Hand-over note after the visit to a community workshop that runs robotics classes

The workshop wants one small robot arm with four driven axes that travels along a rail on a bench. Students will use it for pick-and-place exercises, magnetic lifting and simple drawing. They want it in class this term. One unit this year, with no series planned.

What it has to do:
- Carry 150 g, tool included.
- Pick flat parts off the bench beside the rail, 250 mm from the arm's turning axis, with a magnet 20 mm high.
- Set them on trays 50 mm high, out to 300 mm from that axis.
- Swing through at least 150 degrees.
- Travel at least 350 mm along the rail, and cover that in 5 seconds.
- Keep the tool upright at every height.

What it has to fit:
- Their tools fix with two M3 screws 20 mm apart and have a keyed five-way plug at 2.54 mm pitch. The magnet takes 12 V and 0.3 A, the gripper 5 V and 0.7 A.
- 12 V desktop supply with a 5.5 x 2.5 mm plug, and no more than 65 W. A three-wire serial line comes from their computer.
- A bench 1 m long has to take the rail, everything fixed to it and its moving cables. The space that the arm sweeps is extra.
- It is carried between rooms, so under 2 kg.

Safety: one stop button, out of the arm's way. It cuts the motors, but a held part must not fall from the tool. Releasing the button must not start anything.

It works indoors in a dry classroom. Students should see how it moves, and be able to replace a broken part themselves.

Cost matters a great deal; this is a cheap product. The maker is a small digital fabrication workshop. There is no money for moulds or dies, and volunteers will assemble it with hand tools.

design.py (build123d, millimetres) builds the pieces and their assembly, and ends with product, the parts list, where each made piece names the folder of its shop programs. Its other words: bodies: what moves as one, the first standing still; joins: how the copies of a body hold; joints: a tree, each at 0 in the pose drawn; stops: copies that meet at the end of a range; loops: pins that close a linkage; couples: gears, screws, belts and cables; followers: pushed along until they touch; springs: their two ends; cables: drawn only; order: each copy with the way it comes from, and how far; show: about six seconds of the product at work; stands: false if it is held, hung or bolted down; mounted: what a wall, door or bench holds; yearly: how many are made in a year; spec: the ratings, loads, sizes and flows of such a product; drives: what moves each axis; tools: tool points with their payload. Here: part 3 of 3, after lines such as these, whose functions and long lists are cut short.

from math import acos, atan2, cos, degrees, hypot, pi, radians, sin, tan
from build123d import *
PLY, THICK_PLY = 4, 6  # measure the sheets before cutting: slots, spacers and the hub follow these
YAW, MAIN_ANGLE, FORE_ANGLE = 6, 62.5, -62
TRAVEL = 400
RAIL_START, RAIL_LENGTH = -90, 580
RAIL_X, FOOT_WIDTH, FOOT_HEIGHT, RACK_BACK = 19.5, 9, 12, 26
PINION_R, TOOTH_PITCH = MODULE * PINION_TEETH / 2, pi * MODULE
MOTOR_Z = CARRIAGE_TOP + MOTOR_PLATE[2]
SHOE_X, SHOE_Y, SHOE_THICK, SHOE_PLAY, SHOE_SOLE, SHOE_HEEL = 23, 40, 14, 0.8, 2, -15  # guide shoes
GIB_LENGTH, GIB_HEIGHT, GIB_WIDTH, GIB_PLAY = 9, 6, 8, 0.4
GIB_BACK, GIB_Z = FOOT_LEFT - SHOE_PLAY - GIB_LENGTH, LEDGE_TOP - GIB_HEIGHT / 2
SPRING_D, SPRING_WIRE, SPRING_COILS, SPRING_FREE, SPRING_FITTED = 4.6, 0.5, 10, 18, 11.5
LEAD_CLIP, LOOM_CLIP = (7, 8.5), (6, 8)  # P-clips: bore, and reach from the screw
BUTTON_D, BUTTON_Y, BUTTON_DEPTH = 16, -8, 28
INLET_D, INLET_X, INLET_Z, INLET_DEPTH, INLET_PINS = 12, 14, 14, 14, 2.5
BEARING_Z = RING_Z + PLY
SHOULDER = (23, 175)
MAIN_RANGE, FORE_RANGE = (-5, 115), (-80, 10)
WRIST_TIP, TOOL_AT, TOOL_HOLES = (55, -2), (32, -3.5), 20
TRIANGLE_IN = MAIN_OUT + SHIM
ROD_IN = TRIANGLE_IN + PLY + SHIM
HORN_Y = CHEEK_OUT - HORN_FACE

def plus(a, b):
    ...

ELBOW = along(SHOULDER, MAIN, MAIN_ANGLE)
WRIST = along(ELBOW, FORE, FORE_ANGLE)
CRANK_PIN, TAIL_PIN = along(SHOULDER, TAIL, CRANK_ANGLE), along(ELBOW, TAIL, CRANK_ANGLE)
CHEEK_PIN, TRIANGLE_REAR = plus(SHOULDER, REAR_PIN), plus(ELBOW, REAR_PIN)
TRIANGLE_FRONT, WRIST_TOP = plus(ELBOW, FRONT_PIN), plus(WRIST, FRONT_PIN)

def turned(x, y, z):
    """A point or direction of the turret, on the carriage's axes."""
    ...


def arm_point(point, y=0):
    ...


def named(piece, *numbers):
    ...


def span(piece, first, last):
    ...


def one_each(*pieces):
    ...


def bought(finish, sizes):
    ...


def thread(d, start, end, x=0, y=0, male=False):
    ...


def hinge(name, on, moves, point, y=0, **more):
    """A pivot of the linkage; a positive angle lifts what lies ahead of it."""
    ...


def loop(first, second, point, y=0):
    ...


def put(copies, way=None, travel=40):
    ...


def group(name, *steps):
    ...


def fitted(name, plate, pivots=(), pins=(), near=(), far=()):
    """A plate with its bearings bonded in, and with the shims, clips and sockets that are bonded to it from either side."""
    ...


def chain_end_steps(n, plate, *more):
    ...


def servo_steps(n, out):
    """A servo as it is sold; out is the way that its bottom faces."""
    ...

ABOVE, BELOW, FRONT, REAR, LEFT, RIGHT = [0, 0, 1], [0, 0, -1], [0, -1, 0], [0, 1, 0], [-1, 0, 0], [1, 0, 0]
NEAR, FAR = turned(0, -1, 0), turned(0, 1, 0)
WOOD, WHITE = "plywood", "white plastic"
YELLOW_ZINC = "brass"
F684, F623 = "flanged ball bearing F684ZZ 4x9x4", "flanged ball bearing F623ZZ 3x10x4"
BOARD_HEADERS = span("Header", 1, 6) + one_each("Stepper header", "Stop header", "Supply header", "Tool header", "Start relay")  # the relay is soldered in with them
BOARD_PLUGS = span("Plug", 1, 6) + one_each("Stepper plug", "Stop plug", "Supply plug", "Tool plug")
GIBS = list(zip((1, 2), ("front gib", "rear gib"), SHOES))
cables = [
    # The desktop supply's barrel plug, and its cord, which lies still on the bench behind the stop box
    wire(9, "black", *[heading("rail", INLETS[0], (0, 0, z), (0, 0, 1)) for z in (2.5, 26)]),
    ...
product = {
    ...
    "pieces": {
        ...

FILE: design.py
        "Stop button": {"bought": "latching stop button 16 mm, normally closed, 24 V 10 A", "finish": "red plastic", "grams": 14, "threads": [thread(BUTTON_D, 0, -11, male=True)]},
        "Button nut": {"bought": "panel nut M16 x 1", "finish": "black plastic", "grams": 1, "threads": [thread(BUTTON_D, 0, 3)]},
        "Start button": {"bought": "momentary push button 12 mm, normally open, 24 V 1 A", "finish": "#2e8b3d plastic", "grams": 5, "threads": [thread(INLET_D, 0, -9, male=True)]},
        "Start relay": {"bought": "relay 29 x 12.7 x 15.7, 12 V 0.4 W coil, two changeover contacts, 30 V 8 A", "finish": "black plastic", "grams": 13},
        **{piece: {"bought": name, "finish": "steel", "grams": grams, "threads": [thread(INLET_D, 0, -7, male=True)]}
           for piece, name, grams in (("Supply socket", "panel jack 5.5 x 2.5, M12, 24 V 10 A", 5), ("Host socket", "keyed panel socket GX12, 3 ways", 4))},
        "Socket nut": {"bought": "panel nut M12 x 1", "finish": "steel", "grams": 1, "threads": [thread(INLET_D, 0, 3)]},
        "Tool socket": {"bought": "keyed in-line socket, 5 ways at 2.54, 3 A", "finish": WHITE, "material": "PA6", "grams": 1},
        "Lead coupling": {"bought": "latched 3-way coupling plug of a servo extension lead, 0.33 mm2 x 300, 3 A", "finish": "black plastic", "material": "PA6", "grams": 1},
        "Chain end": {"bought": "end link of cable chain 10 x 10, R18, 500 long", "finish": "black plastic", "material": "PA6", "grams": 2.5},
        "Arm clip": {"bought": "self-adhesive cable clip 3", "finish": WHITE, "material": "PA6", "grams": 0.2},
        "Deck washer": {"bought": "wide washer ISO 7093 M3", "finish": "zinc steel", "grams": 0.35},
        **{f"{kind} bearing {ring}": {"bought": name, "finish": "steel", "grams": grams}
           for kind, name, masses in (("Pivot", F684, (0.35, 0.8)), ("Pin", F623, (0.4, 1.4))) for ring, grams in zip(("inner", "outer"), masses)},
        "Home magnet": {"bought": "neodymium cube magnet 6 x 6 x 6, N42", "finish": "steel", "grams": 1.6},
        **{piece: {"bought": f"aluminium P-clip {bore}, band 8 x 0.5", "finish": "aluminium", "material": "aluminium 5052-H32", "grams": 0.5}
           for piece, (bore, _) in (("Lead clip", LEAD_CLIP), ("Loom clip", LOOM_CLIP))},
        **bought("brass", {"Shoe insert": "INSERT M4x6", "Pinion insert": "INSERT M3x4", "Gib insert": "INSERT M6x8"}),
        **bought("blackened steel", {"Runner screw": "ISO7380 M4x16", "Shoe screw": "ISO7380 M4x20", "Set screw": "ISO4026 M3x6", "Gib screw": "ISO4026 M6x8"}),
        **bought("zinc steel", {
            "Stop screw": "WOOD 2.5x20", "Motor screw": "ISO7045 M3x10", "Post foot screw": "ISO7045 M3x12", "Post screw": "ISO7045 M3x20", "Cap screw": "ISO10642 M3x25",
            "Post washer": "ISO7089 M3", "Switch screw": "ISO7045 M3x10", "Cover screw": "ISO7045 M3x10", "Box screw": "WOOD 3x12",
            "Bracket screw": "ISO7045 M3x12", "Chain screw": "ISO10642 M3x12", "Chain nut": "ISO4032 M3",
            "Hub screw": "ISO7045 M3x20", "Hub cap screw": "ISO7045 M3x22",
            "Case screw": "ISO7045 M2x20", "Horn screw": "ISO7045 M3x6", "Pivot locknut": "ISO10511 M4", "Pin locknut": "ISO10511 M3",
            "Forearm locknut": "ISO10511 M4"}),
        **bought(YELLOW_ZINC, {
            "Base screw": "ISO7045 M4x20", "Base nut": "ISO4032 M4", "Ring screw": "ISO7045 M3x25", "Ring nut": "ISO4032 M3",
            "Base servo screw": "ISO7045 M3x12", "Servo screw": "ISO7045 M3x10", "Servo nut": "ISO4032 M3",
            "Cheek screw": "ISO7045 M4x16", "Cheek nut": "ISO4032 M4", "Bar screw": "ISO7045 M4x12", "Bar nut": "ISO4032 M4",
            "Main hub screw": "ISO7045 M3x16", "Crank screw": "ISO7045 M3x8", "Tie screw": "ISO7045 M4x28", "Tie nut": "ISO4032 M4",
            "Upper forearm screw": "ISO7045 M3x18", "Upper forearm nut": "ISO4032 M3", "Forearm screw": "ISO7045 M4x20",
            "Elbow pivot": "ISO7045 M4x35", "Wrist pivot": "ISO7045 M4x30", "Wrist top pivot": "ISO7045 M4x40", "Triangle pivot": "ISO7045 M4x16",
            "Crank pin": "ISO7045 M3x30", "Cheek pin": "ISO7045 M3x25", "Triangle pin": "ISO7045 M3x16"}),
    },
    "bodies": {
        "rail": one_each("Rail foot", "Rack", "Home magnet", "End plate", "Stop box", "Stop button", "Button nut", "Start button", "Supply socket", "Host socket")
        + [copy for piece in ("Rail stop", "Box screw", "Socket nut") for copy in named(piece, 1, 2)]
        + span("Stop screw", 1, 4) + ["Chain end-2", "Loom clip-2", "Socket nut-3"] + named("Chain screw", 3, 4) + named("Chain nut", 3, 4),
        "carriage": one_each("Carriage plate", "Motor plate", "Stepper front bell", "Stepper stator", "Stepper rear bell", "Motor cap", "Deck",
                             "Home switch", "Controller", "Board cover", "Chain bracket", "Chain end", "Loom clip", "Base plate", "Hub foot", "Hub cap",
                             "Base bearing inner", "Servo output", "Servo horn", "Horn screw", "Lead clip")
        + BOARD_HEADERS + BOARD_PLUGS + ["Plug-7"]
        + [copy for piece in ("Runner", "Guide shoe", "Gib spring", "Gib screw", "Gib insert", "Cap screw", "Switch screw", "Bracket screw", "Chain screw", "Chain nut")
           for copy in named(piece, 1, 2)]
        + [copy for piece in ("Shoe insert", "Shoe screw", "Motor screw", "Post washer", "Deck post", "Post foot screw", "Deck bush", "Deck washer", "Post screw",
                              "Board standoff", "Cover standoff", "Cover screw", "Base screw", "Base nut", "Hub screw", "Hub cap screw") for copy in span(piece, 1, 4)]
        + span("Runner screw", 1, 8),
        **{name: [f"Gib-{n}"] for n, name, _ in GIBS},
        "pinion": one_each("Stepper rotor", "Pinion", "Pinion insert", "Set screw"),
        "turret": one_each("Base bearing outer", "Lower ring", "Seat ring", "Upper ring", "Turret floor", "Turret brace", "Far cheek", "Near cheek",
                           "Cheek pin", "Cheek spacer")
        + [copy for piece in ("Ring screw", "Ring nut", "Base servo screw", "Bar screw", "Bar nut") for copy in span(piece, 1, 4)]
        + span("Servo case", 1, 3) + span("Lead coupling", 1, 3) + span("Case screw", 1, 12) + span("Servo screw", 1, 8) + span("Servo nut", 1, 12)
        + span("Cheek screw", 1, 6) + span("Cheek nut", 1, 6) + named("Rear bar", 1, 2) + ["Pin bearing inner-2", "Pin locknut-2", "Lead clip-2"],
        "main arm": one_each("Main far plate", "Main near plate", "Pivot bearing outer", "Elbow pivot", "Pivot locknut", "Pivot shim")
        + ["Servo output-2", "Servo horn-2", "Horn screw-2", "Short spacer-3"] + span("Main hub screw", 1, 4)
        + [copy for piece in ("Hub disc", "Long spacer", "Tie screw", "Tie nut", "Elbow shim", "Arm clip") for copy in named(piece, 1, 2)]
        + named("Pivot bearing inner", 2, 3, 6),
        "crank": one_each("Crank", "Stub axle", "Pivot bearing inner", "Crank pin", "Crank spacer", "Pin bearing inner", "Pin locknut")
        + ["Servo output-3", "Servo horn-3"] + span("Crank screw", 1, 4),
        "forearm": one_each("Upper forearm screw", "Upper forearm nut") + ["Forearm locknut-1", "Pivot locknut-5", "Pivot bearing inner-7"]
        + [copy for piece in ("Forearm plate", "Short spacer", "Forearm screw") for copy in named(piece, 1, 2)]
        + span("Pivot bearing outer", 2, 5) + named("Pivot shim", 4, 5) + named("Arm clip", 3, 4),
        "drive rod": ["Drive rod-1", "Pin bearing outer-1", "Pivot bearing outer-7"],
        "rear rod": ["Rear rod-1", "Pin bearing outer-2", "Pivot bearing outer-8"],
        "upper rod": ["Upper rod-1", "Pin bearing outer-3", "Pivot bearing outer-9"],
        "triangle": one_each("Triangle", "Triangle pivot", "Triangle pin", "Pin shim")
        + ["Pivot bearing outer-6", "Pivot bearing inner-8", "Pin bearing inner-3", "Pivot shim-6", "Pivot locknut-4", "Pin locknut-3"],
        "wrist": one_each("Tool plate", "Tool socket", "Wrist pivot", "Wrist top pivot") + named("Wrist plate", 1, 2) + ["Tie screw-3", "Tie nut-3"]
        + named("Long spacer", 3, 4) + named("Short spacer", 4, 5) + named("Pivot shim", 2, 3) + named("Pivot bearing inner", 4, 5, 9) + named("Pivot locknut", 2, 3),
    },
    "joins": [
        ["Rack-1", "Rail foot-1", "glue"], ["Home magnet-1", "Rail stop-2", "glue"], ["Base bearing outer-1", "Seat ring-1", "glue"],
        ["End plate-1", "Rail foot-1", "glue"], ["Tool plate-1", "Wrist plate-1", "glue"], ["Tool plate-1", "Wrist plate-2", "glue"],
        *[[copy, plate, "glue"] for plate, copies in {
            "Main near plate-1": ["Pivot shim-1"], "Main far plate-1": named("Elbow shim", 1, 2) + named("Arm clip", 1, 2),
            "Wrist plate-1": ["Pivot shim-2"], "Wrist plate-2": ["Pivot shim-3", "Tool socket-1"],
            "Forearm plate-1": ["Pivot shim-4"], "Forearm plate-2": ["Pivot shim-5"] + named("Arm clip", 3, 4),
            "Triangle-1": ["Pivot shim-6", "Pin shim-1"], "Crank-1": ["Crank spacer-1"], "Far cheek-1": ["Cheek spacer-1"],
            "Turret floor-1": named("Cheek nut", 1, 2, 4, 5), "Turret brace-1": named("Cheek nut", 3, 6)}.items() for copy in copies],
        # A header's pins go through the board, and a plug is held by its header's friction ramp
        *[[copy, "Controller-1", "solder"] for copy in BOARD_HEADERS], *[[*pair, "press"] for pair in zip(BOARD_PLUGS, BOARD_HEADERS)],
        ["Pinion insert-1", "Pinion-1", "press"], *[[f"Shoe insert-{n}", f"Guide shoe-{(n + 1) // 2}", "press"] for n in range(1, 5)],
        *[[f"Gib insert-{n}", f"Guide shoe-{n}", "press"] for n in (1, 2)],
        *[[f"Pivot bearing outer-{n}", plate, "glue"] for n, plate in enumerate((
            "Main near plate-1", "Forearm plate-1", "Forearm plate-2", "Forearm plate-1", "Forearm plate-2",
            "Triangle-1", "Drive rod-1", "Rear rod-1", "Upper rod-1"), 1)],
        *[[f"Pin bearing outer-{n}", plate, "glue"] for n, plate in enumerate(("Drive rod-1", "Rear rod-1", "Upper rod-1"), 1)],
    ],
    "joints": [
        {"name": "rail", "type": "slide", "on": "rail", "moves": "carriage", "at": [RAIL_X, 0, FOOT_HEIGHT], "axis": REAR, "range": [0, TRAVEL]},
        *[{"name": name, "type": "slide", "on": "carriage", "moves": name, "at": [GIB_BACK, y, GIB_Z], "axis": RIGHT, "range": [-SHOE_PLAY, 0]} for _, name, y in GIBS],
        {"name": "rail motor", "type": "hinge", "on": "carriage", "moves": "pinion", "at": [0, 0, MOTOR_Z], "axis": ABOVE},
        {"name": "base", "type": "hinge", "on": "carriage", "moves": "turret", "at": [0, 0, BEARING_Z + 3], "axis": ABOVE, "range": [-90 - YAW, 90 - YAW]},
        # The two ranges depend on each other: the controller keeps 30 to 150 degrees between main arm and forearm
        hinge("shoulder", "turret", "main arm", SHOULDER, HORN_Y, range=[angle - MAIN_ANGLE for angle in MAIN_RANGE], after={"elbow": sum(FORE_RANGE) / 2 - FORE_ANGLE}),
        hinge("elbow", "turret", "crank", SHOULDER, -HORN_Y, range=[angle - FORE_ANGLE for angle in FORE_RANGE]),
        hinge("elbow pivot", "main arm", "forearm", ELBOW),
        hinge("crank pin", "crank", "drive rod", CRANK_PIN),
        hinge("triangle pivot", "main arm", "triangle", ELBOW, TRIANGLE_IN + PLY / 2),
        hinge("cheek pin", "turret", "rear rod", CHEEK_PIN, ROD_IN + PLY / 2),
        hinge("wrist pivot", "forearm", "wrist", WRIST),
        hinge("triangle pin", "triangle", "upper rod", TRIANGLE_FRONT, ROD_IN + PLY / 2),
    ],
    "loops": [loop("drive rod", "forearm", TAIL_PIN), loop("rear rod", "triangle", TRIANGLE_REAR, ROD_IN + PLY / 2),
              loop("upper rod", "wrist", WRIST_TOP, ROD_IN + PLY / 2)],
    "stops": [{"joint": "rail", "at": 0, "between": ["Guide shoe-1", "Rail stop-1"]},
              {"joint": "rail", "at": TRAVEL, "between": ["Guide shoe-2", "Rail stop-2"]}],
    "followers": [{"joint": name, "between": [f"Gib-{n}", "Rail foot-1"], "toward": 1} for n, name, _ in GIBS],
    "springs": [{"copy": f"Gib spring-{n}", "from": ["carriage", [GIB_BACK - SPRING_FITTED, y, GIB_Z]], "to": [name, [GIB_BACK, y, GIB_Z]]} for n, name, y in GIBS],
    "couples": [{"follows": "rail motor", "drive": "rail", "ratio": -degrees(1 / PINION_R), "between": ["Pinion-1", "Rack-1"]}],
    # Within the controller's limits, weight and payload ask at most 0.40 N m of the shoulder and 0.30 of the elbow; the guides drag with some 14 N.
    # A servo is rated at half of its stall torque; the stepper's 0.4 N m gives 33 N at the pinion's pitch circle.
    "drives": [{"joint": "rail", "by": ["Stepper stator-1", "Stepper rotor-1"], "rated": 20, "peak": 33, "speed": 100},
               *[{"joint": joint, "by": [f"Servo case-{n}", f"Servo output-{n}"], "rated": 0.54, "peak": 1.08, "speed": 350}
                 for n, joint in enumerate(("base", "shoulder", "elbow"), 1)]],
    "tools": [{"on": "Tool plate-1", "at": arm_point(plus(WRIST, (TOOL_AT[0], TOOL_AT[1] - PLY / 2))), "payload_kg": 0.15}],
    "cables": cables,
    # Plain nuts, horn and hub screws, the set screws and the stub axle get a medium threadlocker that is safe for plastics.
    # Each servo is centred before its horn goes on. The arm is stacked on its own screws, so that no shim or spacer is ever loose.
    "order": [
        put("Rail foot-1"), put("Rack-1", ABOVE), put("Rail stop-1", ABOVE), put(named("Stop screw", 1, 2), ABOVE),
        *[group(f"shoe {n}", put(f"Guide shoe-{n}"), put(named("Shoe insert", 2 * n - 1, 2 * n), ABOVE, 10), put(f"Gib insert-{n}", LEFT, 12),
                {"put": [f"Gib-{n}"], "path": [[GIB_LENGTH + 0.4, 0, 0], [0, 20, 0]]}) for n in (1, 2)],
        put("@shoe 1", REAR, RAIL_LENGTH), put("@shoe 2", REAR, RAIL_LENGTH), put(named("Gib spring", 1, 2), LEFT), put(named("Gib screw", 1, 2), LEFT),
        group("carriage", put("Carriage plate-1"), put(named("Runner", 1, 2), BELOW), put(span("Runner screw", 1, 8), ABOVE),
              put("Home switch-1", ABOVE), put(named("Switch screw", 1, 2), ABOVE),
              chain_end_steps(1, "Chain bracket-1"), put("@chain end 1", ABOVE), put(named("Bracket screw", 1, 2), ABOVE)),
        put("@carriage", ABOVE),
        group("rail drive",
              put(one_each("Stepper front bell", "Stepper stator", "Stepper rear bell", "Stepper rotor")), put("Motor plate-1", BELOW),
              put(span("Motor screw", 1, 4), BELOW), put(span("Post foot screw", 1, 4), BELOW), put(span("Post washer", 1, 4), ABOVE), put(span("Deck post", 1, 4), ABOVE),
              group("pinion", put("Pinion-1"), put("Pinion insert-1", LEFT, 10)), put("@pinion", BELOW), put("Set screw-1", LEFT, 15)),
        put("@rail drive", ABOVE), put(span("Shoe screw", 1, 4), ABOVE),
        group("deck", put("Deck-1"), put("Motor cap-1", BELOW), put(named("Cap screw", 1, 2), ABOVE), put(span("Deck bush", 1, 4), BELOW)),
        put("@deck", ABOVE), put(span("Deck washer", 1, 4), ABOVE), put(span("Post screw", 1, 4), ABOVE),
        put("Rail stop-2", ABOVE), put(named("Stop screw", 3, 4), ABOVE), put("Home magnet-1", ABOVE),
        group("stop box", put("Stop box-1"), put(one_each("Stop button", "Start button"), ABOVE), put(["Button nut-1", "Socket nut-3"], BELOW, 60), put(one_each("Supply socket", "Host socket"), REAR),
              {"put": named("Socket nut", 1, 2), "path": [[0, -13, 0], [0, 0, -30]]}),
        chain_end_steps(2, "End plate-1", put("@stop box", ABOVE), put(named("Box screw", 1, 2), BELOW)), put("@chain end 2", REAR),
        servo_steps(1, ABOVE), servo_steps(2, FAR), servo_steps(3, NEAR),
        group("turntable",
              put("Turret floor-1"), put("@servo 1", ABOVE), put("Lead clip-2", turned(-1, 0, 0)), put(span("Base servo screw", 1, 4), ABOVE), put(span("Servo nut", 1, 4), BELOW),
              put("Servo horn-1", BELOW), put("Horn screw-1", BELOW), put("Upper ring-1", BELOW), put("Seat ring-1", BELOW), put("Hub cap-1", BELOW),
              put(one_each("Base bearing inner", "Base bearing outer"), BELOW), put("Lower ring-1", BELOW),
              put(span("Ring screw", 1, 4), ABOVE), put(span("Ring nut", 1, 4), BELOW),
              put("Hub foot-1", BELOW), put("Base plate-1", BELOW), put(span("Hub cap screw", 1, 4), BELOW), put(span("Hub screw", 1, 4), BELOW)),
        put("@turntable", ABOVE), put(span("Base screw", 1, 4), ABOVE), put(span("Base nut", 1, 4), BELOW, 10),
        put(span("Board standoff", 1, 4), ABOVE, 15),

        group("controller", put("Controller-1"), put(BOARD_HEADERS, ABOVE, 15)), {"put": ["@controller"], "path": [[0, 0, 4], [110, 0, 0]]},
        put(span("Cover standoff", 1, 4), ABOVE),
        put("Board cover-1", ABOVE), put("Lead clip-1", ABOVE), put(span("Cover screw", 1, 4), ABOVE),
        put(named("Cheek nut", 1, 2, 4, 5), ABOVE, 10),
        fitted("main near plate", "Main near plate-1", [1], far=["Pivot shim-1"]),
        fitted("main far plate", "Main far plate-1", near=["Elbow shim-1", "Arm clip-1", "Arm clip-2"], far=["Elbow shim-2"]),
        fitted("near forearm plate", "Forearm plate-1", [2, 4], far=["Pivot shim-4"]),
        fitted("far forearm plate", "Forearm plate-2", [3, 5], near=["Pivot shim-5", "Arm clip-3", "Arm clip-4"]),
        fitted("near wrist plate", "Wrist plate-1", far=["Pivot shim-2"]), fitted("far wrist plate", "Wrist plate-2", near=["Pivot shim-3", "Tool socket-1"]),
        fitted("triangle", "Triangle-1", [6], far=["Pivot shim-6", "Pin shim-1"]), fitted("drive rod", "Drive rod-1", [7], [1]),
        fitted("rear rod", "Rear rod-1", [8], [2]), fitted("upper rod", "Upper rod-1", [9], [3]),
        group("brace", put("Turret brace-1"), put(named("Cheek nut", 3, 6), ABOVE, 10)),
        group("far side",
              put("Far cheek-1"), put("Cheek spacer-1", NEAR), put("@servo 2", FAR), put(span("Servo screw", 1, 4), FAR), put(span("Servo nut", 5, 8), NEAR),
              put("Rear bar-1", NEAR), put(named("Bar screw", 1, 2), FAR), put(named("Bar nut", 1, 2), NEAR),
              put("Servo horn-2", NEAR), put("Horn screw-2", NEAR), put("@brace", NEAR), put("Cheek screw-3", FAR)),
        put("@far side", ABOVE), put(named("Cheek screw", 1, 2), FAR),
        put("@rear rod", NEAR), put("Cheek pin-1", NEAR), put("Pin locknut-2", FAR),
        group("levelling link", put("@triangle"), put(["Triangle pin-1", "Triangle pivot-1"], NEAR), put("@upper rod", FAR), put("Pin locknut-3", FAR)),
        put("@levelling link", NEAR), put("Pivot locknut-4", FAR),
        group("main far side", put("@main far plate"), put(span("Main hub screw", 1, 4), NEAR), put("Hub disc-2", FAR), put("Hub disc-1", FAR)),
        put("@main far side", NEAR),
        group("forearm side", put("@near forearm plate"), put(["Upper forearm screw-1", "Forearm screw-1", "Forearm screw-2"], NEAR)),
        group("arm",
              put("@main near plate"), put(["Elbow pivot-1", "Tie screw-1", "Tie screw-2"], NEAR, 50), put(named("Long spacer", 1, 2), FAR),
              put("@forearm side", FAR), put("@near wrist plate", NEAR), put(["Wrist pivot-1", "Tie screw-3", "Wrist top pivot-1"], NEAR, 50),
              put(span("Short spacer", 1, 4), FAR), put("@drive rod", FAR), put("@far forearm plate", FAR),
              put(["Upper forearm nut-1", "Forearm locknut-1", "Pivot locknut-5"], FAR),
              put(["Tool plate-1", "Long spacer-3", "Long spacer-4"], FAR), put("@far wrist plate", FAR), put(["Pivot locknut-2", "Tie nut-3", "Short spacer-5"], FAR)),
        put("@arm", NEAR, 50), put(["Pivot locknut-1", "Pivot locknut-3", "Tie nut-1", "Tie nut-2"], FAR, 10),
        group("near side",
              put("Near cheek-1"), put("@servo 3", NEAR), put(span("Servo screw", 5, 8), NEAR), put(span("Servo nut", 9, 12), FAR),
              put("Rear bar-2", FAR), put(named("Bar screw", 3, 4), NEAR), put(named("Bar nut", 3, 4), FAR),
              put("Servo horn-3", FAR), put("Stub axle-1", FAR), put("Crank-1", FAR), put(span("Crank screw", 1, 4), FAR),
              put("Crank spacer-1", FAR), put("Crank pin-1", NEAR)),
        put("@near side", NEAR), put(span("Cheek screw", 4, 6), NEAR), put("Pin locknut-1", FAR, 10),
        # The plugs go in last, with the cover on: from the rear and from both sides.
        *[{"put": copies, "path": [[0, 0, 11], way]} for copies, way in (
            (span("Plug", 1, 3) + ["Stop plug-1"], [0, 70, 0]), (["Plug-6", "Supply plug-1", "Tool plug-1"], [0, 70, 0]),
            (["Plug-4"], [70, 0, 0]), (["Plug-5", "Stepper plug-1"], [-45, 0, 0]))],
        put("Plug-7", LEFT), put(span("Lead coupling", 1, 3), LEFT),
    ],
    "show": [{"move": {"base": -45, "shoulder": -59.5, "elbow": -16}, "seconds": 1.2},
             {"move": {"rail": 50, "shoulder": 15, "elbow": 42}, "seconds": 1.2},
             {"move": {"rail": 150, "base": 50}, "seconds": 1.6},
             {"move": {"rail": 200, "shoulder": -59.5, "elbow": -16}, "seconds": 1.2},
             {"move": {"rail": 150, "shoulder": 0, "elbow": 20}, "seconds": 1},
             {"move": {"rail": 0, "base": 0, "elbow": 0}, "seconds": 2.4}],
    # Five screws through rack and foot, and two through the end plate, hold the rail to the bench; the runners slide on that bench
    "stands": False,
    "mounted": ["Rail foot-1"],
    "spec": {"grams": 1650, "volts": 12, "watts": 62},
}
